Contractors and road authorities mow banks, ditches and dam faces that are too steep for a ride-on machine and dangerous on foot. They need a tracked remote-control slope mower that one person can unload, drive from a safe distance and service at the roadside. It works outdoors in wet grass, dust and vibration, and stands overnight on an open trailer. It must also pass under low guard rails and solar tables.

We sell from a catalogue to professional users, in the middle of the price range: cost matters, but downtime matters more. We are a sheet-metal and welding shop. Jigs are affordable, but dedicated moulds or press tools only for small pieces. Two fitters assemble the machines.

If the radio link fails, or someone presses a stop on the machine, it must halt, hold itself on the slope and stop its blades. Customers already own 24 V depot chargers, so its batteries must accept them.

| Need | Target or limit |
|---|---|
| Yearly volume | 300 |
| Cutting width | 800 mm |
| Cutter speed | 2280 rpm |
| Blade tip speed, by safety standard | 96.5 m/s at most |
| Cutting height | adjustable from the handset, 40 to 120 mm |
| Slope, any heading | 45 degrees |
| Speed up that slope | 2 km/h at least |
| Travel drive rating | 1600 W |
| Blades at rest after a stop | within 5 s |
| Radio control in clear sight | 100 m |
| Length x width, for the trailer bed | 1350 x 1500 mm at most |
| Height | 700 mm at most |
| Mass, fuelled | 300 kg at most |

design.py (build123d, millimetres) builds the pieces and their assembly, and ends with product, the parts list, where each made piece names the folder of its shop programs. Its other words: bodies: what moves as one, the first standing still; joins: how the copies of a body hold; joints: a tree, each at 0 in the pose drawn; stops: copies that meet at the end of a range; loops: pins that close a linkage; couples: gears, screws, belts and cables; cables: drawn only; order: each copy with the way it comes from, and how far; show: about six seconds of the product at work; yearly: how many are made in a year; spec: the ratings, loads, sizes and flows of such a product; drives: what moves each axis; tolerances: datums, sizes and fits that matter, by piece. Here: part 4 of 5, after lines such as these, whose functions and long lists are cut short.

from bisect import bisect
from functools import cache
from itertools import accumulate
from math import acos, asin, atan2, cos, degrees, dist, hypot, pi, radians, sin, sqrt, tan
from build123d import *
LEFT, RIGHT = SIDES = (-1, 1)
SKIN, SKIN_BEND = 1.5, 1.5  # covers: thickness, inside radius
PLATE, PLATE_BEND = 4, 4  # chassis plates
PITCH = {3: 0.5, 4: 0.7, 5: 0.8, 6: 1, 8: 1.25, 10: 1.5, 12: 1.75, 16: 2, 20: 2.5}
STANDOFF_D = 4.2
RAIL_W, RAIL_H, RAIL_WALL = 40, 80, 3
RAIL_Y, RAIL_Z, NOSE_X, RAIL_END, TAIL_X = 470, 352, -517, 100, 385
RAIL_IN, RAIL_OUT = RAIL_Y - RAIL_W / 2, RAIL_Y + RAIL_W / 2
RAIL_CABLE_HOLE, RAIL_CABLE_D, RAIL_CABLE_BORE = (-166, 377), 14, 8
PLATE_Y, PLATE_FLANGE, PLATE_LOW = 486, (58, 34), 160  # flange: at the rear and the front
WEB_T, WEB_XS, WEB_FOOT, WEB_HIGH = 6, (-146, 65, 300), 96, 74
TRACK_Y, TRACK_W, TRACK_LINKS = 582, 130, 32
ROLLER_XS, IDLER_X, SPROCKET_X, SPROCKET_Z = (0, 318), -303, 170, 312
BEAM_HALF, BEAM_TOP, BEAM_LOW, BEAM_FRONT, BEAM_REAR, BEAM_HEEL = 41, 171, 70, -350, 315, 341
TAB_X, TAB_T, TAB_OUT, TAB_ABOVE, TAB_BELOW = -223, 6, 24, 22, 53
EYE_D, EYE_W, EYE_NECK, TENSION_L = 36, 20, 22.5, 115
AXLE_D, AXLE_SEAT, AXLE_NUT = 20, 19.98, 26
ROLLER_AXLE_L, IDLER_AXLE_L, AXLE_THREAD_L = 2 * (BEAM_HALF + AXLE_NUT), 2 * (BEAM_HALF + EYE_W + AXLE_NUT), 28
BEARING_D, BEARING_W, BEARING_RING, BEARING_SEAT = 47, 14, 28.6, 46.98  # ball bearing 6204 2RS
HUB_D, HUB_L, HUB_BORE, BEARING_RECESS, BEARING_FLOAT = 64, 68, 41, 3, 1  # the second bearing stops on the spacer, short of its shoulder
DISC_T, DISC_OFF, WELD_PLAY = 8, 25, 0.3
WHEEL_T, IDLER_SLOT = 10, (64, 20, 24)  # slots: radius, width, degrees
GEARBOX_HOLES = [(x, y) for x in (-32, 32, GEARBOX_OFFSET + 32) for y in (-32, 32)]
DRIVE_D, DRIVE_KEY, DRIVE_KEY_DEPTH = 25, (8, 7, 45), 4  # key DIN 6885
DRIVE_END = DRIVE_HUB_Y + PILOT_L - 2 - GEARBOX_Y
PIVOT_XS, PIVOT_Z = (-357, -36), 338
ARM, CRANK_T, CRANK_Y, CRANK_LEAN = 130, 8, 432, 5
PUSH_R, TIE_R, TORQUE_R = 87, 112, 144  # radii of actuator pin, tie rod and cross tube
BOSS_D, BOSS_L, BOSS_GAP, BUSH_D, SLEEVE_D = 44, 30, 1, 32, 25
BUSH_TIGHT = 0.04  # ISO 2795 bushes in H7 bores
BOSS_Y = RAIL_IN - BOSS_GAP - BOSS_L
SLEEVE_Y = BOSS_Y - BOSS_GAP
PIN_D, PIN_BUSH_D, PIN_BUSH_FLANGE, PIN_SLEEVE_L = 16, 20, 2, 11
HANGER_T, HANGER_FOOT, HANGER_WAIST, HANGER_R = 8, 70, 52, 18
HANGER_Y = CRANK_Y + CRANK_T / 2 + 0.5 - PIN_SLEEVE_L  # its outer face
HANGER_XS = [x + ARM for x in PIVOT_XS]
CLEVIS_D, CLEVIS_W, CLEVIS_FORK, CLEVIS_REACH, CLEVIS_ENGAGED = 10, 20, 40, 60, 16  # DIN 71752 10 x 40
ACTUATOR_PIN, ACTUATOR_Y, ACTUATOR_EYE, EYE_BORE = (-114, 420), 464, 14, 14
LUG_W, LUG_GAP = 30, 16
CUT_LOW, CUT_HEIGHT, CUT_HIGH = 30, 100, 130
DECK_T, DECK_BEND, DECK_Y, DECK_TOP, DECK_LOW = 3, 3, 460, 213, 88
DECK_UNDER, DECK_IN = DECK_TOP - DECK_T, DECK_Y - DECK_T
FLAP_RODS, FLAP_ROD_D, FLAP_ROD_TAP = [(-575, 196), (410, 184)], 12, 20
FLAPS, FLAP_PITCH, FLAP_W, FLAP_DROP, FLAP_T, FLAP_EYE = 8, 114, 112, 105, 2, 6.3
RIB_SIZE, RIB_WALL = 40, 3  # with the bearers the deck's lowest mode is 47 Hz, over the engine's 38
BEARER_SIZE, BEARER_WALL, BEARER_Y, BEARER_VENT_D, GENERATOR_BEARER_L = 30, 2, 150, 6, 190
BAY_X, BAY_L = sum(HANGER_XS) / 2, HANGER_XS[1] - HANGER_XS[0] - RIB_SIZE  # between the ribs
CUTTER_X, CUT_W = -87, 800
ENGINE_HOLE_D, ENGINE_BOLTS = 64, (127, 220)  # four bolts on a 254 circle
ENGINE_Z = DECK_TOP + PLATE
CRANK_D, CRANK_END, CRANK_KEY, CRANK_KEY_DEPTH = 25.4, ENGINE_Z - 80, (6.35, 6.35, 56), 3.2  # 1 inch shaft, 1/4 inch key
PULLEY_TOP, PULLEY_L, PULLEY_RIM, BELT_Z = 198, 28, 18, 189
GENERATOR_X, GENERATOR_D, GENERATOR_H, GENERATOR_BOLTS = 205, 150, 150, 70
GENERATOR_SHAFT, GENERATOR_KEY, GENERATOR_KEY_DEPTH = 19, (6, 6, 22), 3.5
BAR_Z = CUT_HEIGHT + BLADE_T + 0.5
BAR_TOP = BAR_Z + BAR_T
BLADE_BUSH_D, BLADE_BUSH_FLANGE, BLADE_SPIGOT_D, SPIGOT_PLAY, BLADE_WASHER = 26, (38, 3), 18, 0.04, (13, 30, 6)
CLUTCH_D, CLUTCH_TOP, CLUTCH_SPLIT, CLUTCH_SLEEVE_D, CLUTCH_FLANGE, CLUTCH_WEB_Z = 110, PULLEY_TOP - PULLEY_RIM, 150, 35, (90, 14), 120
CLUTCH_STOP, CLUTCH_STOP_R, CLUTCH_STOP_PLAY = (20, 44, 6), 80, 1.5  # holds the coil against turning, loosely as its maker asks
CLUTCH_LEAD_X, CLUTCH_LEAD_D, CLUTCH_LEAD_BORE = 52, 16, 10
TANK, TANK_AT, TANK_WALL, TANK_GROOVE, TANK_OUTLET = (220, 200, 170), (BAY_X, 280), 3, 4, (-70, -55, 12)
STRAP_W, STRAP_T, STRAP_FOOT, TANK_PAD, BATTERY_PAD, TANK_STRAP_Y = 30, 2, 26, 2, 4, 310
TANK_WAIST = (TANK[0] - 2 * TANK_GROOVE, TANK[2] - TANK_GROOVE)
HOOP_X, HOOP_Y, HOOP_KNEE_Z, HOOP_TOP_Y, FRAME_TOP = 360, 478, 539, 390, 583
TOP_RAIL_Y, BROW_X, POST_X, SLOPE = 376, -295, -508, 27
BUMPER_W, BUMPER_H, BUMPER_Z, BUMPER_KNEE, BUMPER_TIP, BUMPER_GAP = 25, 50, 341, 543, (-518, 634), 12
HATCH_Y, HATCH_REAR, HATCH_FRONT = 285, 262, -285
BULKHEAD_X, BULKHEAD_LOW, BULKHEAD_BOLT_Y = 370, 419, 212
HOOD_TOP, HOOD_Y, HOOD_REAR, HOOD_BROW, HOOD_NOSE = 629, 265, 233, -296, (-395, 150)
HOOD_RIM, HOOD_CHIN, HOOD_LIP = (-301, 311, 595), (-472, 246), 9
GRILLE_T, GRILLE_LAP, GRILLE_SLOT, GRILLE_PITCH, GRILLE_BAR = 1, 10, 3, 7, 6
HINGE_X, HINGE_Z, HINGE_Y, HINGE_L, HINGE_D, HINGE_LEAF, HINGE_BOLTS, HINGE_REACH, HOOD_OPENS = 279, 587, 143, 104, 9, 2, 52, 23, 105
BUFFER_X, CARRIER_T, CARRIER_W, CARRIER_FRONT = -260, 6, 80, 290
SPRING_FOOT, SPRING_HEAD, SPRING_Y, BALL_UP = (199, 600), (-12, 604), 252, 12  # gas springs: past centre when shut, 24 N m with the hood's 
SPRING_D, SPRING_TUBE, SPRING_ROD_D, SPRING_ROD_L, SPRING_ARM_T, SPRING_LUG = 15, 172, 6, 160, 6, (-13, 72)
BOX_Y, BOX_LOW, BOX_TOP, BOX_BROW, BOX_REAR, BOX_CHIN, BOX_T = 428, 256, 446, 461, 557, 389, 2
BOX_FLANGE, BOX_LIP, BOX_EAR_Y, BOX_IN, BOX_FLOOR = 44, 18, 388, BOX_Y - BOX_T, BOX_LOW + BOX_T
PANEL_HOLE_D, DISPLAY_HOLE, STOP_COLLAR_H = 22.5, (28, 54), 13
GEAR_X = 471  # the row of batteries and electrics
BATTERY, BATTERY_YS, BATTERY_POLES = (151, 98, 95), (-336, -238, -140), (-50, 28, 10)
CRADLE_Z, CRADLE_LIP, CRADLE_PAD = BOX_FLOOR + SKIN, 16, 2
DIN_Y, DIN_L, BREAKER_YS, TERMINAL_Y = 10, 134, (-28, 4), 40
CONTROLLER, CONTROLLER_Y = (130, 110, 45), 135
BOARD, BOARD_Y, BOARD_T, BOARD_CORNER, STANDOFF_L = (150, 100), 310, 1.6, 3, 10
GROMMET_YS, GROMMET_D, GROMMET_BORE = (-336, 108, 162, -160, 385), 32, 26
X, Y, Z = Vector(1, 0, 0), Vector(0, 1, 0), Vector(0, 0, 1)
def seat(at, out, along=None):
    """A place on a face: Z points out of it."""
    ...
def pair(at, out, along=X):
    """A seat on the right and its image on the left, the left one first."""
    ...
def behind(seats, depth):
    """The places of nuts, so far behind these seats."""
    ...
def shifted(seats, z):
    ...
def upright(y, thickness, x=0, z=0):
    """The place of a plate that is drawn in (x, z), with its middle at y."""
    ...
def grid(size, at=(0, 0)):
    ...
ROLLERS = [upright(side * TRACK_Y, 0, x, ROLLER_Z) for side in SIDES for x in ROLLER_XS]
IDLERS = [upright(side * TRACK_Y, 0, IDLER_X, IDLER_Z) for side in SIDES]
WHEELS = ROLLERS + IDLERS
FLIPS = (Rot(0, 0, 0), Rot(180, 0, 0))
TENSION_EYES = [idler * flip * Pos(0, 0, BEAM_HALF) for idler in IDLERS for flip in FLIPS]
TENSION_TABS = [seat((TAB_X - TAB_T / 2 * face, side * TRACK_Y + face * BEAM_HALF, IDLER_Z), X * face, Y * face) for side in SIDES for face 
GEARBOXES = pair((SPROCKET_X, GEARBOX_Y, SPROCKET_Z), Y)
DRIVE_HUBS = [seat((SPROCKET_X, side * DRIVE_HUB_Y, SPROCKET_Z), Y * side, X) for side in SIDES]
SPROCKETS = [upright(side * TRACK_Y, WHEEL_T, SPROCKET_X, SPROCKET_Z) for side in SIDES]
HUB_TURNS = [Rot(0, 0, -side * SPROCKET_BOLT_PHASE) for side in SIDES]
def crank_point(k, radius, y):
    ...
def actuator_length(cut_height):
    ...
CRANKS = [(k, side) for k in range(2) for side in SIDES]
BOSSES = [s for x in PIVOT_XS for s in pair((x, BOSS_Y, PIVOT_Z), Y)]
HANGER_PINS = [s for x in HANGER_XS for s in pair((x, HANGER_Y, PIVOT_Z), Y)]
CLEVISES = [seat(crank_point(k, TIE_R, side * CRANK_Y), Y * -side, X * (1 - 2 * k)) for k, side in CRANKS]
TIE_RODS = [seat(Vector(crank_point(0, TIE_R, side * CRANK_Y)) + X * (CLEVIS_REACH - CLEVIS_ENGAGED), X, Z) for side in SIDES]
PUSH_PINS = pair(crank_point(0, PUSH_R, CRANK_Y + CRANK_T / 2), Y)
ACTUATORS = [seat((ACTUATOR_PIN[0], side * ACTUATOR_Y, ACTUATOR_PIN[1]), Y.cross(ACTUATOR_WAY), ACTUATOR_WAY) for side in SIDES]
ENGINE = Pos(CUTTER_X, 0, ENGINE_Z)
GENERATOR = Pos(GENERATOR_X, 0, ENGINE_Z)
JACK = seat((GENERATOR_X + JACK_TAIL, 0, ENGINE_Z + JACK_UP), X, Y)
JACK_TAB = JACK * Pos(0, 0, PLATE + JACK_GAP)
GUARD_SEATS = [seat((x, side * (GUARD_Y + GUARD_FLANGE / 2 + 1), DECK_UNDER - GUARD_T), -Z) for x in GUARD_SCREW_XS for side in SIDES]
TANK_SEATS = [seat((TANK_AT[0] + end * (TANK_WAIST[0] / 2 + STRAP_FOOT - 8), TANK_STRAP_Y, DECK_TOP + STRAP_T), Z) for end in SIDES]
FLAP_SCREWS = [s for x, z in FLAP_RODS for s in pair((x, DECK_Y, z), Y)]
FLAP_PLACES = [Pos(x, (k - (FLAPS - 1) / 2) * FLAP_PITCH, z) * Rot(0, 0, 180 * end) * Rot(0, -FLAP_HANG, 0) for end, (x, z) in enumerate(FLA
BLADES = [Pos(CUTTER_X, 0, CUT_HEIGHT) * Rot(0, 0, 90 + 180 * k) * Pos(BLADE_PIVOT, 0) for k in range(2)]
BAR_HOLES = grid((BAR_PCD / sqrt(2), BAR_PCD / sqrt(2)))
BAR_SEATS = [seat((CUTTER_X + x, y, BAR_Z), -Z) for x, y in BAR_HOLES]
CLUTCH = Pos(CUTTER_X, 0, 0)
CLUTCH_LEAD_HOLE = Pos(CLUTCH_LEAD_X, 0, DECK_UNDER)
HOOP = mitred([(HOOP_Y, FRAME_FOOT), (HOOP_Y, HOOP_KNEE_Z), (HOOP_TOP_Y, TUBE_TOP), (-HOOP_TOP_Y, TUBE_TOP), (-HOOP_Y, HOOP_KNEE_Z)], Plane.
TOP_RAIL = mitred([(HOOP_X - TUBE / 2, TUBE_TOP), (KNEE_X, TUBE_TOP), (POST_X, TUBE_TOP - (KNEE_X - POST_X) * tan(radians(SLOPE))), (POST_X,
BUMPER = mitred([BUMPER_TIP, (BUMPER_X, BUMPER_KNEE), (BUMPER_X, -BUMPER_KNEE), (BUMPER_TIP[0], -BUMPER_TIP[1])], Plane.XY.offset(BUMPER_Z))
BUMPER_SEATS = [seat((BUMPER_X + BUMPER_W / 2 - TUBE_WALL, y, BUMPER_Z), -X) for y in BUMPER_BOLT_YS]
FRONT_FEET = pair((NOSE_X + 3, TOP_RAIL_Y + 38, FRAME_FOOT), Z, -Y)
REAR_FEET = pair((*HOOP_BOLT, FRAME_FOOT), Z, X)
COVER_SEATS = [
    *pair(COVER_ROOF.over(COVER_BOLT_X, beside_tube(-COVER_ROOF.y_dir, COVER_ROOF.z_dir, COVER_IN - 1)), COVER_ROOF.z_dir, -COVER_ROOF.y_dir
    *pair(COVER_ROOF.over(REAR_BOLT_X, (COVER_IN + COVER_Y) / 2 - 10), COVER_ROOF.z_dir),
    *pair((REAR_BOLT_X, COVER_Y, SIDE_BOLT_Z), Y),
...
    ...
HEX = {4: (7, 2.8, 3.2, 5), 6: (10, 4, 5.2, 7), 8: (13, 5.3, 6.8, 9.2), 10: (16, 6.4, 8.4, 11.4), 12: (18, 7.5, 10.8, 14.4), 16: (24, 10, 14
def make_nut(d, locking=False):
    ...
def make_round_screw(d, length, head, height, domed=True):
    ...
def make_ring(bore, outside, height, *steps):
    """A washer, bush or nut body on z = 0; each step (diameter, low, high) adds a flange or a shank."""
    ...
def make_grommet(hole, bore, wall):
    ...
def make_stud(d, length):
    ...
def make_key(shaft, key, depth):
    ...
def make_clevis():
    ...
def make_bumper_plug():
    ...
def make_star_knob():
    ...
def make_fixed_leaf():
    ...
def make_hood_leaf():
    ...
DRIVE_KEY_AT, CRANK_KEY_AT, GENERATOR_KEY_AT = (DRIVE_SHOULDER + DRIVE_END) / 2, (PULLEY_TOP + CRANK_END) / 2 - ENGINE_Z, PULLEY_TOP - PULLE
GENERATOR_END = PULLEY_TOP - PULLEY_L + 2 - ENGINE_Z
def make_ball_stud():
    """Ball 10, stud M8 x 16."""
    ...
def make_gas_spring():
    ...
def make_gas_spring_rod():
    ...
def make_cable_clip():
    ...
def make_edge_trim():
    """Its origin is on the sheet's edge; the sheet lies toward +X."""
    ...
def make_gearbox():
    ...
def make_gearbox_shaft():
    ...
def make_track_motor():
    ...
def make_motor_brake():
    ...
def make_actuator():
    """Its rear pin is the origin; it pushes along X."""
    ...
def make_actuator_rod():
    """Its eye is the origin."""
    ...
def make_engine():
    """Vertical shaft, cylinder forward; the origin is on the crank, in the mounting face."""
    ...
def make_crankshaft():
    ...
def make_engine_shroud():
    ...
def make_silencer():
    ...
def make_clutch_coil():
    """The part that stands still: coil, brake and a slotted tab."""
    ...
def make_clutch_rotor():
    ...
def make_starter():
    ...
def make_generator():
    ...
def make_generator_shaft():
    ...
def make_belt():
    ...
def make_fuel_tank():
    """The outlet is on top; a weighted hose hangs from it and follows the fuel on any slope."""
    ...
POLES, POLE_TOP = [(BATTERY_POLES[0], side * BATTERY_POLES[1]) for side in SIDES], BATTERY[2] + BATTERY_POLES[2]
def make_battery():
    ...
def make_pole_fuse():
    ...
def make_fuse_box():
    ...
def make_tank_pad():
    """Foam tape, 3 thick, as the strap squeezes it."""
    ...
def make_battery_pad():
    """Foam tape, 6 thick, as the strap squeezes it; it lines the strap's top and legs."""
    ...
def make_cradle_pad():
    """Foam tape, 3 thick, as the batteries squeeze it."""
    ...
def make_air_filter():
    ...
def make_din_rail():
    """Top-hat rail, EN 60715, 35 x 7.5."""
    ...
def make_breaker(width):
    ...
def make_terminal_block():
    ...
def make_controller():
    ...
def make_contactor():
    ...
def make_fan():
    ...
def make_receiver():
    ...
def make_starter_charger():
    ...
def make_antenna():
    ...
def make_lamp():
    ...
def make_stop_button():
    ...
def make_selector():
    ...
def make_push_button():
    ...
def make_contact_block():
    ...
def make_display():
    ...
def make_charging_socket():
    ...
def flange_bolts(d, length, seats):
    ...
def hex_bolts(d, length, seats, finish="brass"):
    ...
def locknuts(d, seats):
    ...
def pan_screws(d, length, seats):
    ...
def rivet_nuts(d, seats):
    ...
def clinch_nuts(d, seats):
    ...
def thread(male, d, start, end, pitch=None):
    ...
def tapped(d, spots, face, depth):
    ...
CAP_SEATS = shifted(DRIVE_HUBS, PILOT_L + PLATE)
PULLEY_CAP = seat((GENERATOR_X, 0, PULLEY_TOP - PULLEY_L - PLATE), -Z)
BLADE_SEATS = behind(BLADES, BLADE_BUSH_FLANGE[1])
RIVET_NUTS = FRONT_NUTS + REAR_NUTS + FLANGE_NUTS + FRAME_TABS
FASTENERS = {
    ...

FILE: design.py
    "Jack nut": ({"bought": "ISO4032 M8"}, make_nut(8), [JACK * Pos(0, 0, PLATE), JACK_TAB * Pos(0, 0, -HEX[8][2]), JACK_TAB * Pos(0, 0, PLATE)]),
    "Pulley screw, thread lock": ({"bought": "ISO7380 M10x25", "finish": "blackened steel"}, make_round_screw(10, 25, 17.5, 5.5), [PULLEY_CAP]),
    "Guard bolt": flange_bolts(6, 12, GUARD_SEATS),
    "Centre bolt, thread lock": hex_bolts(12, 45, [seat((CUTTER_X, 0, CLUTCH_WEB_Z), -Z)]),
    "Bar bolt, thread lock": hex_bolts(10, 20, BAR_SEATS),
    "Blade bolt": hex_bolts(12, 40, BLADE_SEATS),
    "Blade washer": ({"bought": "DIN 7349 heavy washer M12, 13 x 30 x 6", "finish": "zinc steel", "material": "steel C45", "grams": 27}, make_ring(*BLADE_WASHER), shifted(BLADES, BAR_TOP - CUT_HEIGHT)),
    "Blade nut": locknuts(12, shifted(BLADES, BAR_TOP + BLADE_WASHER[2] - CUT_HEIGHT)),
    "Flap rod screw, thread lock": ({"bought": "ISO4762 M8x16"}, make_round_screw(8, 16, 13, 8, False), FLAP_SCREWS),
    "Tank bolt": flange_bolts(6, 12, TANK_SEATS),
    "Rivet nut": rivet_nuts(8, RIVET_NUTS),
    "Deck rivet nut": rivet_nuts(6, DECK_NUTS),
    "Bumper bolt": flange_bolts(8, 30, BUMPER_SEATS),
    "Foot bolt": flange_bolts(8, 20, FRONT_FEET + REAR_FEET),
    "Cover bolt": flange_bolts(8, 16, COVER_SEATS),
    "Panel bolt": flange_bolts(8, 16, PANEL_SEATS),
    "Bulkhead bolt": flange_bolts(8, 16, BULKHEAD_SEATS),
    "Hinge bolt": flange_bolts(6, 12, HOOD_HINGE_SEATS + PANEL_HINGE_SEATS),
    "Hinge nut": locknuts(6, behind(HOOD_HINGE_SEATS, SKIN + HINGE_LEAF)),
    "Ball stud nut": locknuts(8, behind(BALL_STUDS[:2], SPRING_ARM_T) + behind(BALL_STUDS[2:], PLATE)),
    "Pod screw": ({"bought": "TAPPING 2.9x9.5"}, make_round_screw(2.9, 9.5, 5.5, 2.4), POD_SEATS),
    "Box bolt": flange_bolts(8, 20, BOX_SEATS),
    "Clinch nut": clinch_nuts(6, behind(KNOB_SEATS, SKIN + BOX_T)),
    "Device nut": clinch_nuts(4, TRAY_NUTS),
    "Star knob": ({"bought": "star knob 32 with M6 x 12 stud", "finish": "black plastic", "material": "PA6", "grams": 16, "threads": [thread(True, 6, (0, 0, 0), (0, 0, -12))]}, make_star_knob(), KNOB_SEATS),
    "Strap bolt": flange_bolts(6, 16, CLAMP_SEATS),
    "Strap nut": locknuts(6, behind(CLAMP_SEATS, STRAP_T + SKIN + BOX_T)),
    "Device screw, thread lock": pan_screws(4, 8, DIN_SEATS + CONTROLLER_SEATS + RECEIVER_SEATS + CONTACTOR_SEATS + FUSE_SEATS),
    "Fan screw, thread lock": pan_screws(4, 30, FAN_SEATS),
    "Standoff": ({"bought": f"STANDOFF M3x{STANDOFF_L}"}, make_ring(3, STANDOFF_D, STANDOFF_L), STANDOFFS),
    "Board screw": pan_screws(3, 6, shifted(STANDOFFS, STANDOFF_L + BOARD_T)),
    "Socket screw": pan_screws(4, 10, [*SOCKET_SEATS, *CHARGER_SEATS, SPARE_SCREW]),
    "Socket nut": locknuts(4, behind(SOCKET_SEATS + CHARGER_SEATS, 2 + BOX_T) + behind([SPARE_SCREW], BOX_T)),
    "Earth bolt": hex_bolts(8, 16, [EARTH]),
    "Earth nut": locknuts(8, behind([EARTH], BOX_T)),
}


def fitted(name):
    _, shape, places = FASTENERS[name]
    return [place * shape for place in places]


def at_each(places, piece):
    return [place * piece for place in places]


HOOP_HALVES = [Pos(HOOP_X, 0, 0) * Rot(0, 0, turn) for turn in (180, 0)]
TOP_RAILS = [Pos(0, side * TOP_RAIL_Y, 0) for side in SIDES]
BUMPER_WINGS = [Pos(0, 0, BUMPER_Z) * Rot(turn, 0, 0) * Pos(0, 0, -BUMPER_Z) * BUMPER[0][0] for turn in (180, 0)]
BEARINGS = [wheel * flip * Pos(0, 0, BEARING_SPACER_L / 2) for wheel in WHEELS for flip in FLIPS]
DRIVE_SHAFTS = [box * turn for box, turn in zip(GEARBOXES, HUB_TURNS)]
HOOD_UNDER = Pos(0, 0, HOOD_TOP - SKIN)

if __name__ == "__main__":
    assembly = Compound(children=[
        FRONT_MEMBER * make_front_member(),  # Front member-1
        Pos(NOSE_X, -RAIL_Y, RAIL_Z) * make_left_rail(),  # Left rail-1
        RIGHT_RAIL * make_right_rail(),  # Right rail-1
        REAR_MEMBER * make_rear_member(),  # Rear member-1
        Pos() * make_left_side_plate(),  # Left side plate-1
        Pos() * make_right_side_plate(),  # Right side plate-1
        Pos() * make_left_beam(),  # Left beam-1
        Pos() * make_right_beam(),  # Right beam-1
        *at_each([upright(side * (TRACK_Y - BEAM_HALF + PLATE / 2), PLATE) for side in SIDES], make_beam_cheek()),  # Beam cheek
        *at_each([seat((x - side * WEB_T / 2, side * PLATE_Y, BEAM_TOP), X * side, Y * side) for side in SIDES for x in WEB_XS], make_web()),  # Web
        *at_each(TENSION_TABS, make_tension_tab()),  # Tension tab
        *at_each([upright(side * ACTUATOR_Y + k * (LUG_GAP + PLATE) / 2, PLATE, *ACTUATOR_PIN) for side in SIDES for k in SIDES], make_actuator_lug()),  # Actuator lug
        *fitted("Rivet nut"),  # Rivet nut
        *at_each(MEMBER_CLIPS + BULKHEAD_CLIPS + HOOD_CLIPS, make_cable_clip()),  # Cable clip
        *at_each(pair((RAIL_CABLE_HOLE[0], RAIL_OUT - RAIL_WALL, RAIL_CABLE_HOLE[1]), Y), make_grommet(RAIL_CABLE_D, RAIL_CABLE_BORE, RAIL_WALL)),  # Rail grommet
        *at_each(shifted(WHEELS, -HUB_L / 2), make_wheel_hub()),  # Wheel hub
        *at_each([roller * flip * Pos(0, 0, DISC_OFF) for roller in ROLLERS for flip in FLIPS], make_roller_disc()),  # Roller disc
        *at_each(shifted(IDLERS, -WHEEL_T / 2), make_idler_disc()),  # Idler disc
        *at_each(BEARINGS, make_ring(BEARING_RING, BEARING_D, BEARING_W)),  # Bearing outer ring
        *at_each(BEARINGS, make_ring(AXLE_D, BEARING_RING, BEARING_W)),  # Bearing inner ring
        *at_each(shifted(WHEELS, -BEARING_SPACER_L / 2), make_bearing_spacer()),  # Bearing spacer
        *at_each(behind(BEARINGS, -BEARING_W - AXLE_SPACER_L), make_axle_spacer()),  # Axle spacer
        *at_each(shifted(ROLLERS, -ROLLER_AXLE_L / 2), make_roller_axle()),  # Roller axle
        *at_each(shifted(IDLERS, -IDLER_AXLE_L / 2), make_idler_axle()),  # Idler axle
        *at_each(TENSION_EYES, make_tension_eye()),  # Tension eye
        *fitted("Tension screw"),  # Tension screw
        *fitted("Tension nut"),  # Tension nut
        *fitted("Axle nut"),  # Axle nut
        *at_each(GEARBOXES, make_gearbox()),  # Gearbox
        *at_each(GEARBOXES, make_track_motor()),  # Track motor
        *at_each(GEARBOXES, make_motor_brake()),  # Motor brake
        *at_each(DRIVE_SHAFTS, make_gearbox_shaft()),  # Gearbox shaft
        *at_each(shifted(DRIVE_SHAFTS, DRIVE_KEY_AT), make_key(DRIVE_D, DRIVE_KEY, DRIVE_KEY_DEPTH)),  # Drive key
        *fitted("Gearbox bolt"),  # Gearbox bolt
        *at_each([hub * turn for hub, turn in zip(DRIVE_HUBS, HUB_TURNS)], make_sprocket_hub()),  # Sprocket hub
        *at_each(SPROCKETS, make_sprocket()),  # Sprocket
        *fitted("Sprocket bolt, thread lock"),  # Sprocket bolt, thread lock
        *at_each(shifted([*CAP_SEATS, PULLEY_CAP], -PLATE), make_hub_cap()),  # Hub cap
        *fitted("Hub screw, thread lock"),  # Hub screw, thread lock
        *at_each([upright(side * TRACK_Y, 0) for side in SIDES], make_track()),  # Track
        Pos() * make_deck_top(),  # Deck top-1
        *at_each([upright(side * (DECK_Y - DECK_T / 2), DECK_T) for side in SIDES], make_deck_side()),  # Deck side
        *at_each([Pos(x, -RIB_CUT[0] / 2, DECK_TOP + RIB_SIZE / 2) * Rot(0, 0, 90) for x in HANGER_XS], make_deck_rib()),  # Deck rib
        *at_each([Pos(BAY_X - BAY_L / 2, side * BEARER_Y, DECK_TOP + BEARER_SIZE / 2) * flip for side, flip in zip(SIDES, FLIPS[::-1])], make_engine_bearer()),  # Engine bearer
        *at_each([Pos(HANGER_XS[1] + RIB_SIZE / 2, side * BEARER_Y, DECK_TOP + BEARER_SIZE / 2) for side in SIDES], make_generator_bearer()),  # Generator bearer
        *at_each([upright(side * (HANGER_Y - HANGER_T / 2), HANGER_T, HANGER_XS[k], PIVOT_Z) for k, side in CRANKS], make_deck_hanger()),  # Deck hanger
        Pos(CUTTER_X, 0, DECK_TOP) * make_engine_plate(),  # Engine plate-1
        JACK_TAB * make_jack_tab(),  # Jack tab-1
        upright(0, CLUTCH_STOP[2], CUTTER_X - CLUTCH_STOP_R, DECK_UNDER) * make_clutch_stop(),  # Clutch stop-1
        CLUTCH_LEAD_HOLE * make_grommet(CLUTCH_LEAD_D, CLUTCH_LEAD_BORE, DECK_T),  # Deck grommet-1
        *fitted("Deck rivet nut"),  # Deck rivet nut
        *at_each([upright(0, 0, x, z) for x, z in FLAP_RODS], make_flap_rod()),  # Flap rod
        *at_each(FLAP_PLACES, make_flap()),  # Flap
        *fitted("Flap rod screw, thread lock"),  # Flap rod screw, thread lock
        ENGINE * make_engine(),  # Engine-1
        ENGINE * make_engine_shroud(),  # Engine shroud-1
        ENGINE * make_silencer(),  # Silencer-1
        ENGINE * make_starter(),  # Starter motor-1
        ENGINE * make_crankshaft(),  # Crankshaft-1
        ENGINE * Pos(0, 0, CRANK_KEY_AT) * make_key(CRANK_D, CRANK_KEY, CRANK_KEY_DEPTH),  # Crank key-1
        *fitted("Engine bolt"),  # Engine bolt
        Pos(GENERATOR_X, 0, DECK_TOP) * make_generator_plate(),  # Generator plate-1
        GENERATOR * make_generator(),  # Generator-1
        GENERATOR * make_generator_shaft(),  # Generator shaft-1
        GENERATOR * Pos(0, 0, GENERATOR_KEY_AT) * make_key(GENERATOR_SHAFT, GENERATOR_KEY, GENERATOR_KEY_DEPTH),  # Generator key-1
        *fitted("Generator bolt"),  # Generator bolt
        *fitted("Slide bolt"),  # Slide bolt
        *fitted("Slide nut"),  # Slide nut
        *fitted("Jack screw"),  # Jack screw
        *fitted("Jack nut"),  # Jack nut
        Pos(CUTTER_X, 0, CLUTCH_TOP) * make_crank_pulley(),  # Crank pulley-1
        Pos(GENERATOR_X, 0, PULLEY_TOP - PULLEY_L) * make_generator_pulley(),  # Generator pulley-1
        *fitted("Pulley screw, thread lock"),  # Pulley screw, thread lock
        Pos(CUTTER_X, 0, BELT_Z) * make_belt(),  # V-belt-1
        Pos() * make_belt_guard(),  # Belt guard-1
        *fitted("Guard bolt"),  # Guard bolt
        CLUTCH * make_clutch_coil(),  # Clutch coil-1
        CLUTCH * make_clutch_rotor(),  # Clutch rotor-1
        Pos(CUTTER_X, 0, BAR_Z) * Rot(0, 0, 90) * make_blade_bar(),  # Blade bar-1
        *fitted("Centre bolt, thread lock"),  # Centre bolt, thread lock
        *fitted("Bar bolt, thread lock"),  # Bar bolt, thread lock
        *at_each(BLADES, make_blade()),  # Blade
        *at_each(BLADES, make_blade_bush()),  # Blade bush
        *fitted("Blade bolt"),  # Blade bolt
        *fitted("Blade washer"),  # Blade washer
        *fitted("Blade nut"),  # Blade nut
        Pos(*TANK_AT, DECK_TOP) * make_fuel_tank(),  # Fuel tank-1
        Pos(TANK_AT[0], TANK_STRAP_Y, DECK_TOP) * make_tank_strap(),  # Tank strap-1
        Pos(TANK_AT[0], TANK_STRAP_Y, DECK_TOP + TANK_WAIST[1]) * make_tank_pad(),  # Tank pad-1
        *fitted("Tank bolt"),  # Tank bolt
        *at_each([upright(side * CRANK_Y, CRANK_T, PIVOT_XS[0], PIVOT_Z) for side in SIDES], make_front_crank()),  # Front crank
        *at_each([upright(side * CRANK_Y, CRANK_T, PIVOT_XS[1], PIVOT_Z) for side in SIDES], make_rear_crank()),  # Rear crank
        *at_each(BOSSES, make_crank_boss()),  # Crank boss
        seat(crank_point(0, TORQUE_R, CRANK_T / 2 - CRANK_Y), Y) * make_cross_tube(),  # Cross tube-1
        *at_each(BOSSES, make_ring(SLEEVE_D, BUSH_D + BUSH_TIGHT, BOSS_L)),  # Pivot bush
        *at_each(shifted(BOSSES, SLEEVE_Y - BOSS_Y), make_pivot_sleeve()),  # Pivot sleeve
        *fitted("Pivot bolt"),  # Pivot bolt
        *fitted("Rear pivot bolt"),  # Rear pivot bolt
        *fitted("Pivot washer"),  # Pivot washer
        *fitted("Pivot nut"),  # Pivot nut
        *at_each(shifted(HANGER_PINS, 0.5 + PIN_BUSH_FLANGE), make_ring(PIN_D, PIN_BUSH_D + BUSH_TIGHT, CRANK_T, (PIN_BUSH_D + 4, -PIN_BUSH_FLANGE, 0))),  # Hanger bush
        *at_each(HANGER_PINS, make_hanger_sleeve()),  # Hanger sleeve
        *fitted("Hanger bolt"),  # Hanger bolt
        *fitted("Lift washer"),  # Lift washer
        *fitted("Lift nut"),  # Lift nut
        *at_each(TIE_RODS, make_tie_rod()),  # Tie rod
        *at_each(CLEVISES, make_clevis()),  # Clevis
        *fitted("Tie rod nut"),  # Tie rod nut
        *fitted("Clevis pin"),  # Clevis pin
        *at_each(ACTUATORS, make_actuator()),  # Actuator
        *at_each([a * Pos(actuator_length(CUT_HEIGHT), 0, 0) for a in ACTUATORS], make_actuator_rod()),  # Actuator rod
        *at_each(PUSH_PINS, make_actuator_sleeve()),  # Actuator sleeve
        *fitted("Actuator bolt"),  # Actuator bolt
        *fitted("Actuator pin"),  # Actuator pin
        *fitted("E-clip"),  # E-clip
        BUMPER[1][0] * make_bumper_bar(),  # Bumper bar-1
        *at_each(BUMPER_WINGS, make_bumper_wing()),  # Bumper wing
        *at_each(BUMPER_WINGS, make_bumper_plug()),  # Bumper plug
        *at_each(FRONT_NUTS[:len(BUMPER_SEATS)], make_bumper_spacer()),  # Bumper spacer
        *fitted("Bumper bolt"),  # Bumper bolt
        HOOP_HALVES[1] * HOOP[2][0] * make_hoop_top(),  # Hoop top-1
        *at_each([half * HOOP[1][0] for half in HOOP_HALVES], make_hoop_shoulder()),  # Hoop shoulder
        *at_each([half * HOOP[0][0] for half in HOOP_HALVES], make_hoop_leg()),  # Hoop leg
        *at_each([rail * TOP_RAIL[0][0] for rail in TOP_RAILS], make_top_rail()),  # Top rail
        *at_each([rail * TOP_RAIL[1][0] for rail in TOP_RAILS], make_nose_rail()),  # Nose rail
        *at_each([rail * TOP_RAIL[2][0] for rail in TOP_RAILS], make_nose_post()),  # Nose post

        *at_each(FRONT_FEET, make_frame_foot()),  # Frame foot
        *at_each([foot * flip for foot, flip in zip(shifted(REAR_FEET, -PLATE / 2), FLIPS[::-1])], make_hoop_foot()),  # Hoop foot
        *at_each(FRAME_TABS, make_frame_tab()),  # Frame tab
        *at_each(CARRIERS, make_hinge_carrier()),  # Hinge carrier
        *at_each([upright(side * (SPRING_Y + SPRING_ARM_T / 2), SPRING_ARM_T) for side in SIDES], make_spring_arm()),  # Spring arm
        *fitted("Foot bolt"),  # Foot bolt
        Pos() * make_left_cover(),  # Left cover-1
        Pos() * make_right_cover(),  # Right cover-1
        *fitted("Cover bolt"),  # Cover bolt
        Plane.YZ.offset(BULKHEAD_X).location * make_bulkhead(),  # Bulkhead-1
        *fitted("Bulkhead bolt"),  # Bulkhead bolt
        Pos() * make_top_panel(),  # Top panel-1
        *fitted("Panel bolt"),  # Panel bolt
        *at_each(behind(pair((BUFFER_X, HOOD_RIM[1] - 1, FRAME_TOP), Z), 0), make_stud(12, 3)),  # Hood buffer
        Pos(HATCH_REAR, 0, FRAME_TOP) * make_edge_trim(),  # Edge trim-1
        Pos() * make_hood(),  # Hood-1
        Pos() * make_hood_rim(),  # Hood rim-1
        HOOD_UNDER * make_front_grille(),  # Front grille-1
        HOOD_UNDER * make_mid_grille(),  # Mid grille-1
        *at_each([HOOD_UNDER * Pos(0, 0, -GRILLE_T) * FLIPS[1], HOOD_UNDER], make_recess_plate()),  # Recess plate
        *at_each(HINGES, make_fixed_leaf()),  # Fixed leaf
        *at_each(HINGES, make_hood_leaf()),  # Hood leaf
        *fitted("Hinge bolt"),  # Hinge bolt
        *fitted("Hinge nut"),  # Hinge nut
        *at_each([upright(side * (SPRING_Y + PLATE / 2), PLATE, *SPRING_HEAD) for side in SIDES], make_spring_lug()),  # Spring lug
        *at_each(BALL_STUDS, make_ball_stud()),  # Ball stud
        *at_each(shifted(BALL_STUDS[:2], BALL_UP), make_gas_spring_rod()),  # Gas spring rod
        *at_each(shifted(BALL_STUDS[2:], BALL_UP), make_gas_spring()),  # Gas spring
        *fitted("Ball stud nut"),  # Ball stud nut
        PODS[0] * make_left_lamp_pod(),  # Left lamp pod-1
        PODS[1] * make_right_lamp_pod(),  # Right lamp pod-1
        *at_each(POD_WIRES, make_lamp_bracket()),  # Lamp bracket
        *at_each(LAMPS, make_lamp()),  # Lamp
        *at_each(LENSES, make_lamp_lens()),  # Lamp lens
        ANTENNA * make_antenna(),  # Antenna-1
        *fitted("Pod screw"),  # Pod screw
        Pos() * make_box_tray(),  # Box tray-1
        upright(BOX_T / 2 - BOX_Y, BOX_T) * make_left_box_end(),  # Left box end-1
        upright(BOX_Y - BOX_T / 2, BOX_T) * make_right_box_end(),  # Right box end-1
        *fitted("Clinch nut"),  # Clinch nut
        *fitted("Device nut"),  # Device nut
        *fitted("Standoff"),  # Standoff
        *fitted("Box bolt"),  # Box bolt
        *at_each(GROMMETS, make_grommet(GROMMET_D, GROMMET_BORE, BOX_T)),  # Grommet
        Pos(GEAR_X, BATTERY_YS[1], BOX_FLOOR) * make_battery_cradle(),  # Battery cradle-1
        *at_each([Pos(GEAR_X + side * (BATTERY[0] + CRADLE_PAD) / 2, BATTERY_YS[1], BOX_FLOOR) for side in SIDES], make_cradle_pad()),  # Cradle pad
        *at_each([Pos(GEAR_X, y, CRADLE_Z) for y in BATTERY_YS], make_battery()),  # Battery
        Pos(GEAR_X, BATTERY_YS[1], CRADLE_Z) * Rot(0, 0, 90) * make_battery_strap(),  # Battery strap-1
        Pos(GEAR_X, BATTERY_YS[1], CRADLE_Z + BATTERY[2]) * Rot(0, 0, 90) * make_battery_pad(),  # Battery pad-1
        *fitted("Strap bolt"),  # Strap bolt
        *fitted("Strap nut"),  # Strap nut
        Pos(GEAR_X, DIN_Y, BOX_FLOOR) * make_din_rail(),  # Mounting rail-1
        Pos(GEAR_X, BREAKER_YS[0], BOX_FLOOR) * make_breaker(35.8),  # Main breaker-1
        Pos(GEAR_X, BREAKER_YS[1], BOX_FLOOR) * make_breaker(26.8),  # Breaker-1
        Pos(GEAR_X, TERMINAL_Y, BOX_FLOOR) * make_terminal_block(),  # Terminal block-1
        Pos(GEAR_X, CONTROLLER_Y, BOX_FLOOR) * make_controller(),  # Motor controller-1
        CONTACTOR * make_contactor(),  # Contactor-1
        FUSE_BOX * make_fuse_box(),  # Fuse box-1
        Pos(GEAR_X, BATTERY_YS[0], CRADLE_Z + POLE_TOP) * Pos(*POLES[1]) * make_pole_fuse(),  # Starter fuse-1
        RECEIVER * make_receiver(),  # Receiver-1
        *fitted("Device screw, thread lock"),  # Device screw, thread lock
        COOLING_FAN * make_fan(),  # Fan-1
        *fitted("Fan screw, thread lock"),  # Fan screw, thread lock
        *at_each(behind([COOLING_FAN, AIR_OUT], BOX_T), make_air_filter()),  # Air filter
        RELAY_BOARD * make_relay_board(),  # Relay board-1
        *fitted("Board screw"),  # Board screw
        SOCKET * make_charging_socket(),  # Charging socket-1
        STARTER_CHARGER * make_starter_charger(),  # Starter charger-1
        *fitted("Socket screw"),  # Socket screw
        *fitted("Socket nut"),  # Socket nut
        *fitted("Earth bolt"),  # Earth bolt
        *fitted("Earth nut"),  # Earth nut
        Pos() * make_box_lid(),  # Box lid-1
        STOP * make_ring(22.2, 36, STOP_COLLAR_H),  # Stop collar-1
        STOP * make_stop_button(),  # Emergency stop button-1
        SELECTOR * make_selector(),  # Rotary switch-1
        *at_each(behind([STOP, SELECTOR], SKIN), make_contact_block()),  # Contact block
        DISPLAY * make_display(),  # Display-1
        BUTTON * make_push_button(),  # Start button-1
        *at_each(behind([BUTTON], SKIN), make_ring(22, 28, 4)),  # Button nut
        *fitted("Star knob"),  # Star knob
    ])


# ---------------------------------------------------------------- the product
BLACK, GREEN, ZINC = "#1d2025 paint", "#8fdc1c paint", "zinc steel"
S235, S355, DC01, FREE_CUTTING = "mild steel S235", "structural steel S355", "steel DC01", "free-cutting steel 11SMnPb30"
MADE = [
    (S235, BLACK, ["Front member", "Left rail", "Right rail", "Rear member", "Left beam", "Right beam", "Beam cheek", "Web", "Tension tab", "Actuator lug",
                   "Wheel hub", "Roller disc", "Idler disc", "Hub cap", "Deck top", "Deck side", "Deck rib", "Engine bearer", "Generator bearer", "Deck hanger", "Engine plate", "Jack tab",
                   "Clutch stop", "Flap", "Generator plate", "Belt guard", "Front crank", "Rear crank", "Crank boss", "Cross tube", "Spring lug"]),
    (S235, GREEN, ["Bumper bar", "Bumper wing", "Hoop top", "Hoop shoulder", "Hoop leg", "Top rail", "Nose rail", "Nose post", "Frame foot", "Hoop foot", "Frame tab", "Hinge carrier", "Spring arm"]),
    (S235, ZINC, ["Tension eye"]),
    (S355, BLACK, ["Left side plate", "Right side plate", "Sprocket", "Blade bar"]),
    ("steel C45", BLACK, ["Sprocket hub"]),
    ("steel C45", "blackened steel", ["Roller axle", "Idler axle"]),
    ("steel C45", ZINC, ["Tie rod", "Blade bush", "Flap rod", "Crank pulley"]),
    (FREE_CUTTING, ZINC, ["Bearing spacer", "Axle spacer", "Bumper spacer", "Pivot sleeve", "Hanger sleeve", "Actuator sleeve"]),
    ("wear steel 450 HB", BLACK, ["Blade"]),
    ("aluminium 6061-T6", "aluminium", ["Generator pulley"]),
    ("aluminium 5052-H32", "aluminium", ["Lamp bracket"]),
    (DC01, BLACK, ["Left cover", "Right cover", "Bulkhead", "Top panel", "Hood", "Hood rim", "Front grille", "Mid grille", "Recess plate",
                   "Box tray", "Left box end", "Right box end", "Box lid", "Tank strap", "Battery strap", "Battery cradle"]),
    ("ASA", "#1d2025 plastic", ["Left lamp pod", "Right lamp pod"]),
    ("acrylic", "clear", ["Lamp lens"]),
    ("FR4", "green", ["Relay board"]),
]
GEARMOTOR = "brushless gear motor 24 V 800 W, 96 N m at 71 rpm, with Hall encoder and 4 N m spring brake"  # 3000 rpm through 42:1; 45 degrees take 94 N m; light on 28 V, 93 rpm, 3.5 km/h
ACTUATOR = "linear actuator 24 V 50 W, 1500 N, 68 mm stroke, 202.5 mm between its pins when closed, self-locking lead screw, limit switches"  # the switches are the lift's end stops
PETROL_ENGINE = "petrol engine 452 cc 14 hp, vertical 25.4 mm shaft, 12 V starter motor, charging coil, automatic choke, fuel pump and solenoid valve, governed at 2280 rpm"  # 6.7 kW at that speed, 2.4 of it for the generator
ALTERNATOR = "generator 28 V DC 2000 W from 3600 rpm, with its own rectifier, regulator and fan"  # 4250 rpm, 3850 with belt slip and governor droop
BLADE_CLUTCH = "electromagnetic blade clutch 24 V 60 W, 110 N m, with 12 N m spring brake, 25.4 bore"  # stops the cutter's 0.145 kg m2 from 2280 rpm in 2.9 s
WHEEL_BEARING = "sealed ball bearing 6204 2RS, 20 x 47 x 14"
BUTT_HINGE = "butt hinge 100 mm with stop"
GAS_SPRING = "gas spring 6/15, 120 N, 120 stroke, 315 between its ball studs"


def bought(name, finish, grams, material=None, **more):
    return {"bought": name, "finish": finish, "grams": grams, **({"material": material} if material else {}), **more}


# The gas springs are snapped onto their ball studs, and count with them as one unit
BOUGHT = {
    "Bearing outer ring": bought(WHEEL_BEARING, "steel", 76, "bearing steel 100Cr6"),
    "Bearing inner ring": bought(WHEEL_BEARING, "steel", 30, "bearing steel 100Cr6"),
    "Track": bought(f"rubber track belt {TRACK_W} x 63 x {TRACK_LINKS}, steel cords and cores", "black rubber", 8000, "rubber NR"),
    "Gearbox": bought(GEARMOTOR, "dark grey paint", 3600, threads=tapped(8, GEARBOX_HOLES, 0, -20)),
    "Track motor": bought(GEARMOTOR, "black paint", 4200),
    "Motor brake": bought(GEARMOTOR, "aluminium", 1000),
    "Gearbox shaft": bought(GEARMOTOR, "steel", 700, threads=tapped(10, [(0, 0)], DRIVE_END, -25)),
    "Drive key": bought("parallel key DIN 6885 A 8 x 7 x 45", "steel", 19, "steel C45"),
    "Engine": bought(PETROL_ENGINE, "aluminium", 22500, threads=tapped(10, grid(ENGINE_BOLTS), 0, 25)),
    "Engine shroud": bought(PETROL_ENGINE, "black plastic", 2500),
    "Silencer": bought(PETROL_ENGINE, "blackened steel", 2200),
    "Starter motor": bought(PETROL_ENGINE, "black paint", 1800),
    "Crankshaft": bought(PETROL_ENGINE, "steel", 680, threads=tapped(12, [(0, 0)], CRANK_END - ENGINE_Z, 36)),
    "Crank key": bought("parallel key 6.35 x 6.35 x 56", "steel", 17, "steel C45"),
    "Clutch coil": bought(BLADE_CLUTCH, ZINC, 1200),
    "Clutch rotor": bought(BLADE_CLUTCH, ZINC, 1900, threads=tapped(10, BAR_HOLES, BAR_TOP, CLUTCH_FLANGE[1] + 2)),
    "Generator": bought(ALTERNATOR, "aluminium", 6000, threads=tapped(8, grid((GENERATOR_BOLTS, GENERATOR_BOLTS)), 0, 20)),
    "Generator shaft": bought(ALTERNATOR, "steel", 340, threads=tapped(10, [(0, 0)], GENERATOR_END, 22)),
    "Generator key": bought("parallel key DIN 6885 A 6 x 6 x 22", "steel", 6, "steel C45"),
    "V-belt": bought("V-belt XPZ 887", "black rubber", 65, "rubber CR"),
    "Fuel tank": bought("fuel tank 6 l with weighted pick-up hose and filter, sealed cap and roll-over vent valve", "black plastic", 900, "HDPE"),
    "Tank pad": bought("EPDM foam tape 25 x 3, 180 long", "black rubber", 3, "foam"),
    "Battery pad": bought("EPDM foam tape 25 x 6, 400 long", "black rubber", 9, "foam"),
    "Cradle pad": bought("EPDM foam tape 12 x 3, 295 long", "black rubber", 2, "foam"),
    "Pivot bush": bought("sintered bronze bush ISO 2795 25 x 32 x 30", "bronze", 63, "sintered bronze"),
    "Hanger bush": bought("flanged sintered bronze bush 16 x 20 x 10", "bronze", 8, "sintered bronze"),
    "Clevis": bought("clevis DIN 71752 10 x 40, M10", ZINC, 110, threads=[thread(False, 10, (CLEVIS_REACH, 0, 0), (CLEVIS_FORK, 0, 0))]),
    "Actuator": bought(ACTUATOR, "aluminium", 800),
    "Actuator rod": bought(ACTUATOR, "blackened steel", 200),
    "Bumper plug": bought("ribbed tube end plug 50 x 25", "black plastic", 6, "LDPE"),
    "Hood buffer": {"bought": "FOOT 12x3"},
    "Fixed leaf": bought(BUTT_HINGE, "stainless steel", 75, "stainless steel 304"),
    "Hood leaf": bought(BUTT_HINGE, "stainless steel", 60, "stainless steel 304"),
    "Gas spring": bought(GAS_SPRING, "black paint", 85),
    "Gas spring rod": bought(GAS_SPRING, "blackened steel", 40),
    "Ball stud": bought(GAS_SPRING, ZINC, 15, threads=[thread(True, 8, (0, 0, 0), (0, 0, -16))]),
    "Cable clip": bought("self-adhesive locking cable clip", "black plastic", 4, "PA6"),
    "Edge trim": bought("edge trim clip for 1 to 2 mm sheet, 80 long", "black rubber", 3, "rubber EPDM"),
    "Lamp": bought("LED lamp module 24 V 3 W, self-adhesive", "white plastic", 8),
    "Grommet": bought("membrane grommet for a 32 mm hole, pierced for each lead", "black rubber", 5, "rubber EPDM"),
    "Deck grommet": bought("cable grommet for a 16 mm hole", "black rubber", 1, "rubber EPDM"),
    "Rail grommet": bought("cable grommet for a 14 mm hole", "black rubber", 1, "rubber EPDM"),
    "Battery": bought("sealed lead-acid battery 12 V 12.3 Ah", "#17494d plastic", 3900, threads=tapped(5, POLES, POLE_TOP, -9)),
    "Starter fuse": bought("battery terminal fuse 150 A with M5 screw", "red plastic", 25, threads=[thread(True, 5, (0, 0, 0), (0, 0, -7))]),
    "Fuse box": bought("blade fuse box, three ways, with fuses of 7.5, 15 and 15 A", "black plastic", 55),
    "Mounting rail": bought("top-hat rail EN 60715 35 x 7.5", ZINC, 40, "galvanised steel DX51D"),
    "Main breaker": bought("DC circuit breaker 24 V 160 A", "white plastic", 230),
    "Breaker": bought("DC circuit breaker 24 V 100 A", "white plastic", 160),
    "Terminal block": bought("terminal block, two poles, 200 A", "light grey plastic", 160),
    "Motor controller": bought("dual brushless motor controller 24 V 2 x 80 A peak, with brake outputs, pulse failsafe and a limit on charging voltage", "black anodised aluminium", 750),
    "Contactor": bought("main contactor relay 24 V 200 A", "black plastic", 300),
    "Receiver": bought("receiver, 8 servo pulse channels that go silent when the link is lost, with a connector for an outside antenna", "black plastic", 60),
    "Antenna": bought("2.4 GHz antenna, self-adhesive, on a coaxial lead", "black plastic", 1),
    "Fan": bought("fan 60 mm 24 V 2 W", "black plastic", 65),
    "Air filter": bought("open-cell filter pad 60 x 6 with a self-adhesive rim", "black rubber", 1, "foam"),
    "Charging socket": bought("charging socket 24 V 10 A with cap", "#d8501e plastic", 25),
    "Starter charger": bought("isolated battery charger 24 V to 12 V, 3 A, that works only above 26.5 V, with a 5 A fuse in its battery lead", "black plastic", 130),
    "Stop collar": bought("collar for a 22 mm stop button", "yellow plastic", 7, "ABS"),
    "Emergency stop button": bought("emergency stop switch, 40 mm mushroom, 22 mm", "red plastic", 30, threads=[thread(True, 22, (0, 0, 0), (0, 0, -14), 1)]),
    "Rotary switch": bought("rotary selector switch, 22 mm", "black plastic", 20, threads=[thread(True, 22, (0, 0, 0), (0, 0, -14), 1)]),
    "Contact block": bought("contact block with fixing ring, 24 V 10 A", "dark grey plastic", 35, threads=[thread(False, 22, (0, 0, 0), (0, 0, 16), 1)]),
    "Display": bought("battery gauge display 24 V, snap-in", "black plastic", 30, "ABS"),
    "Start button": bought("stainless push button switch, 22 mm", "stainless steel", 28, threads=[thread(True, 22, (0, 0, 0), (0, 0, -14), 1)]),
    "Button nut": bought("ring nut M22 x 1", "stainless steel", 7, threads=[thread(False, 22, (0, 0, 0), (0, 0, 4), 1)]),
}


def of(piece, *numbers):
    """Copies by number; with none, the first, or all of a fastener."""
    return [f"{piece}-{n}" for n in numbers or range(1, len(FASTENERS[piece][2]) + 1 if piece in FASTENERS else 2)]


def upto(piece, count):
    return of(piece, *range(1, count + 1))


def firsts(*pieces):
    return [copy for piece in pieces for copy in of(piece)]


def joined(kind, one, *others):
    return [[one, other, kind] for other in others]


def put(copies, way=None, travel=60, **more):
    copies = [copies] if isinstance(copies, str) else copies
    return {"put": copies, **({"from": [round(v, 4) for v in way], "travel": travel} if way is not None else {}), **more}


def axis_of(place):
    return Plane(place).z_dir


def fasten(name, *numbers, spare=8, then=()):
    """Steps that bring fasteners in along their axes, those that point one way together; then: further moves outward."""
    _, shape, places = FASTENERS[name]
    ways = {}
    for n in numbers or range(1, len(places) + 1):
        ways.setdefault(tuple(round(v, 4) for v in axis_of(places[n - 1])), []).append(n)
    travel = round(shape.bounding_box().size.Z + spare)
    return [put(of(name, *ns), path=[[v * travel for v in way], *then]) if then else put(of(name, *ns), way, travel) for way, ns in ways.items()]


def set_nuts(name, *numbers):
    """Rivet nuts go in from the side that their screws come from."""
    return [{**step, "from": [-v for v in step["from"]]} for step in fasten(name, *numbers)]


def group(name, steps, way=None, travel=60, **more):
    return [{"group": name, "steps": steps}, put("@" + name, way, travel, **more)]


HANDS = [(1, LEFT, "left", "Left"), (2, RIGHT, "right", "Right")]
WHEEL_NAMES = ["left middle roller", "left rear roller", "right middle roller", "right rear roller", "left idler", "right idler"]
WHEEL_DISCS = [*[of("Roller disc", 2 * k + 1, 2 * k + 2) for k in range(4)], of("Idler disc", 1), of("Idler disc", 2)]
FLAP_NAMES = [f"{end} flap {k + 1}" for end in ("front", "rear") for k in range(FLAPS)]
ENGINE_PARTS = firsts("Engine", "Engine shroud", "Silencer", "Starter motor")
TAB_TUBES = [*of("Top rail", 1, 2), *of("Hoop shoulder", 1, 2), *of("Hoop leg", 1, 2), *of("Nose post", 1, 2), *of("Top rail", 1, 2, 1, 2), "Hoop top-1", *of("Nose rail", 1, 2), *of("Nose post", 1, 2),
             *of("Hoop top", 1, 1), *of("Hoop leg", 1, 2)]
NUTS_IN = [*["Front member-1"] * len(FRONT_NUTS), *["Rear member-1"] * len(REAR_NUTS), *firsts("Left side plate", "Right side plate"), *upto("Frame tab", len(FRAME_TABS))]
CLIPS_ON = {"Rear member": upto("Cable clip", 4), "Bulkhead": of("Cable clip", 5, 6, 7), "Hood": of("Cable clip", *range(8, 13))}
RAIL_DEVICES = firsts("Main breaker", "Breaker", "Terminal block")
DECK_TUBES = [*upto("Deck rib", 2), *upto("Engine bearer", 2), *upto("Generator bearer", 2)]
BLADE_FIXINGS = firsts("Centre bolt, thread lock", "Bar bolt, thread lock", "Blade bolt", "Blade washer", "Blade nut")

BODIES = {
    "chassis": ["Front member-1"],
    **{f"{hand} sprocket": [*[f"{piece}-{n}" for piece in ("Gearbox shaft", "Drive key", "Sprocket hub", "Sprocket", "Hub cap", "Hub screw, thread lock")], *of("Sprocket bolt, thread lock", *range(4 * n - 3, 4 * n + 1))]
       for n, _, hand, _ in HANDS},
    **{name: [f"Wheel hub-{k + 1}", *WHEEL_DISCS[k], *of("Bearing outer ring", 2 * k + 1, 2 * k + 2)] for k, name in enumerate(WHEEL_NAMES)},
    **{f"{hand} take-up": [f"Idler axle-{n}", f"Bearing spacer-{n + 4}", *[c for piece in ("Bearing inner ring", "Axle spacer", "Axle nut") for c in of(piece, 2 * n + 7, 2 * n + 8)],
                           *[c for piece in ("Tension eye", "Tension screw") for c in of(piece, 2 * n - 1, 2 * n)], *of("Tension nut", 2 * n + 3, 2 * n + 4)] for n, _, hand, _ in HANDS},
    **{f"tension nut {n}": of("Tension nut", n) for n in range(1, 5)},
    "front cranks": [*upto("Front crank", 2), *upto("Crank boss", 2), "Cross tube-1", *upto("Pivot bush", 2), *upto("Hanger bush", 2), *upto("Actuator sleeve", 2), *of("Actuator bolt"), *of("Lift washer", 5, 6), *of("Lift nut", 5, 6)],
    **{f"{hand} rear crank": [f"Rear crank-{n}", *[f"{piece}-{n + 2}" for piece in ("Crank boss", "Pivot bush", "Hanger bush")]] for n, _, hand, _ in HANDS},
    **{f"{hand} tie rod": [f"Tie rod-{n}", *[c for piece in ("Clevis", "Tie rod nut", "Clevis pin", "E-clip") for c in of(piece, n, n + 2)]] for n, _, hand, _ in HANDS},
    **{f"{hand} actuator": [f"Actuator-{n}"] for n, _, hand, _ in HANDS},
    **{f"{hand} actuator rod": [f"Actuator rod-{n}"] for n, _, hand, _ in HANDS},
    "deck": [*firsts("Deck top", "Engine plate", "Jack tab", "Flap rod screw, thread lock", "Engine bolt", "Generator plate", "Generator", "Generator bolt", "Slide bolt", "Slide nut", "Jack screw", "Jack nut", "Deck rivet nut", "V-belt", "Belt guard",
                     "Guard bolt", "Clutch stop", "Clutch coil", "Deck grommet", "Fuel tank", "Tank strap", "Tank pad", "Tank bolt", "Hanger bolt"), *ENGINE_PARTS, *DECK_TUBES, *upto("Deck side", 2), *upto("Flap rod", 2),
             *[c for piece in ("Deck hanger", "Hanger sleeve", "Lift washer", "Lift nut") for c in upto(piece, 4)]],
    "cutter": [*firsts("Crankshaft", "Crank key", "Crank pulley", "Clutch rotor", "Blade bar"), *upto("Blade bush", 2), *BLADE_FIXINGS],
    **{f"blade {n}": of("Blade", n) for n in (1, 2)},
    "generator rotor": [*firsts("Generator shaft", "Generator key", "Generator pulley", "Pulley screw, thread lock"), "Hub cap-3"],
    **{name: of("Flap", k + 1) for k, name in enumerate(FLAP_NAMES)},
    "hood": [*firsts("Hood", "Hood rim", "Front grille", "Mid grille", "Left lamp pod", "Right lamp pod", "Antenna", "Pod screw"), *[c for piece in ("Recess plate", "Spring lug", "Hood leaf", "Lamp bracket", "Lamp", "Lamp lens") for c in upto(piece, 2)],
             *upto("Hinge bolt", 4), *of("Hinge nut"), *of("Ball stud", 3, 4), *of("Ball stud nut", 3, 4), *CLIPS_ON["Hood"]],
    **{f"{hand} {piece.lower()}": of(piece, n) for n, _, hand, _ in HANDS for piece in ("Gas spring rod", "Gas spring")},
}

# Frames and wheels are MIG welded; the box ends and the hood's rim and lugs are TIG welded, and the grilles spot welded.
JOINS = [
    *[j for n, _, _, hand in HANDS for j in (
        *joined("weld", f"{hand} rail-1", "Front member-1", f"{hand} side plate-1", *of("Actuator lug", 2 * n - 1, 2 * n)),
        *joined("weld", f"{hand} side plate-1", "Rear member-1", f"{hand} beam-1", *of("Web", 3 * n - 2, 3 * n - 1, 3 * n)),
        *joined("weld", f"{hand} beam-1", f"Beam cheek-{n}", *of("Web", 3 * n - 2, 3 * n - 1, 3 * n), f"Tension tab-{3 * n - 2}"),
        *joined("weld", f"Beam cheek-{n}", f"Tension tab-{n + 1}"),
        *joined("weld", f"Front crank-{n}", f"Crank boss-{n}", "Cross tube-1"),
        *joined("weld", f"Rear crank-{n}", f"Crank boss-{n + 2}"),
        *joined("press", f"Front crank-{n}", f"Hanger bush-{n}"),
        *joined("press", f"Rear crank-{n}", f"Hanger bush-{n + 2}"),
        *joined("weld", f"Deck rib-{n}", *of("Deck hanger", 2 * n - 1, 2 * n), *upto("Engine bearer", 2)),
        *joined("weld", f"Generator bearer-{n}", "Deck rib-2"),
        *joined("weld", "Engine plate-1", f"Deck rib-{n}", f"Engine bearer-{n}"),
        *joined("weld", f"Hoop shoulder-{n}", "Hoop top-1", f"Hoop leg-{n}"),
        *joined("weld", f"Top rail-{n}", "Hoop top-1", f"Nose rail-{n}"),
        *joined("weld", "Hoop top-1", f"Hinge carrier-{n}", f"Spring arm-{n}"),
        *joined("weld", "Hood-1", f"Spring lug-{n}"),
        *joined("weld", f"Nose post-{n}", f"Nose rail-{n}", f"Frame foot-{n}"),
        *joined("weld", f"Hoop leg-{n}", f"Hoop foot-{n}"),
        *joined("weld", f"Bumper wing-{n}", "Bumper bar-1"),
        *joined("press", f"Bumper wing-{n}", f"Bumper plug-{n}"),
        *joined("glue", f"{hand} lamp pod-1", f"Lamp lens-{n}"),
        *joined("glue", f"Lamp bracket-{n}", f"Lamp-{n}"),
    )],
    *[j for k, discs in enumerate(WHEEL_DISCS) for j in joined("weld", f"Wheel hub-{k + 1}", *discs) + joined("press", f"Wheel hub-{k + 1}", *of("Bearing outer ring", 2 * k + 1, 2 * k + 2))],
    *[[f"Crank boss-{n}", f"Pivot bush-{n}", "press"] for n in range(1, 5)],
    *[[tube, f"Frame tab-{k + 1}", "weld"] for k, tube in enumerate(TAB_TUBES)],
    *joined("weld", "Deck top-1", *upto("Deck side", 2), *DECK_TUBES, *upto("Deck hanger", 4), *firsts("Engine plate", "Jack tab", "Clutch stop")),
    *joined("weld", "Hood-1", "Hood rim-1", "Front grille-1", "Mid grille-1", *upto("Recess plate", 2)),
    *joined("weld", "Box tray-1", "Left box end-1", "Right box end-1"),
    *[[wall, nut, "press"] for wall, nut in zip(NUTS_IN, of("Rivet nut"))],
    *joined("press", "Deck top-1", *of("Deck rivet nut")),
    *joined("press", "Box tray-1", *of("Clinch nut"), *of("Device nut"), *of("Standoff")),
    *[[base, clip, "glue"] for base, clip in zip([*["Rear member-1"] * 4, *["Bulkhead-1"] * 3, *upto("Recess plate", 2), *["Hood-1"] * 3], upto("Cable clip", 12))],
    *joined("clamp", "Top panel-1", "Edge trim-1"),
    *joined("glue", "Tank strap-1", "Tank pad-1"),
    *joined("glue", "Battery strap-1", "Battery pad-1"),
    *joined("glue", "Battery cradle-1", *upto("Cradle pad", 2)),
    *joined("glue", "Right lamp pod-1", "Antenna-1"),
    *joined("glue", "Top panel-1", *upto("Hood buffer", 2)),
    *joined("glue", "Box tray-1", *upto("Air filter", 2)),
    *joined("snap", "Mounting rail-1", *RAIL_DEVICES),
    *joined("snap", "Box lid-1", "Display-1"),
]


def hinge(name, on, at, axis=Y, moves=None, **more):
    return {"name": name, "type": "hinge", "on": on, "moves": moves or name, "at": list(at), "axis": list(axis), **more}


# The take-up runs rearward, to slacken the track. The rear nuts ride with their screws; backed off, they give 30 more forward for a worn track
TAKE_UP = TAB_X - TAB_T / 2 - HEX[12][2] - IDLER_X - EYE_NECK
TAKE_UP_TURN = TAKE_UP * 360 / PITCH[12]
STROKE = [actuator_length(cut) - actuator_length(CUT_HEIGHT) for cut in (CUT_LOW, CUT_HIGH)]
BALLS = [ball.position for ball in shifted(BALL_STUDS, BALL_UP)]
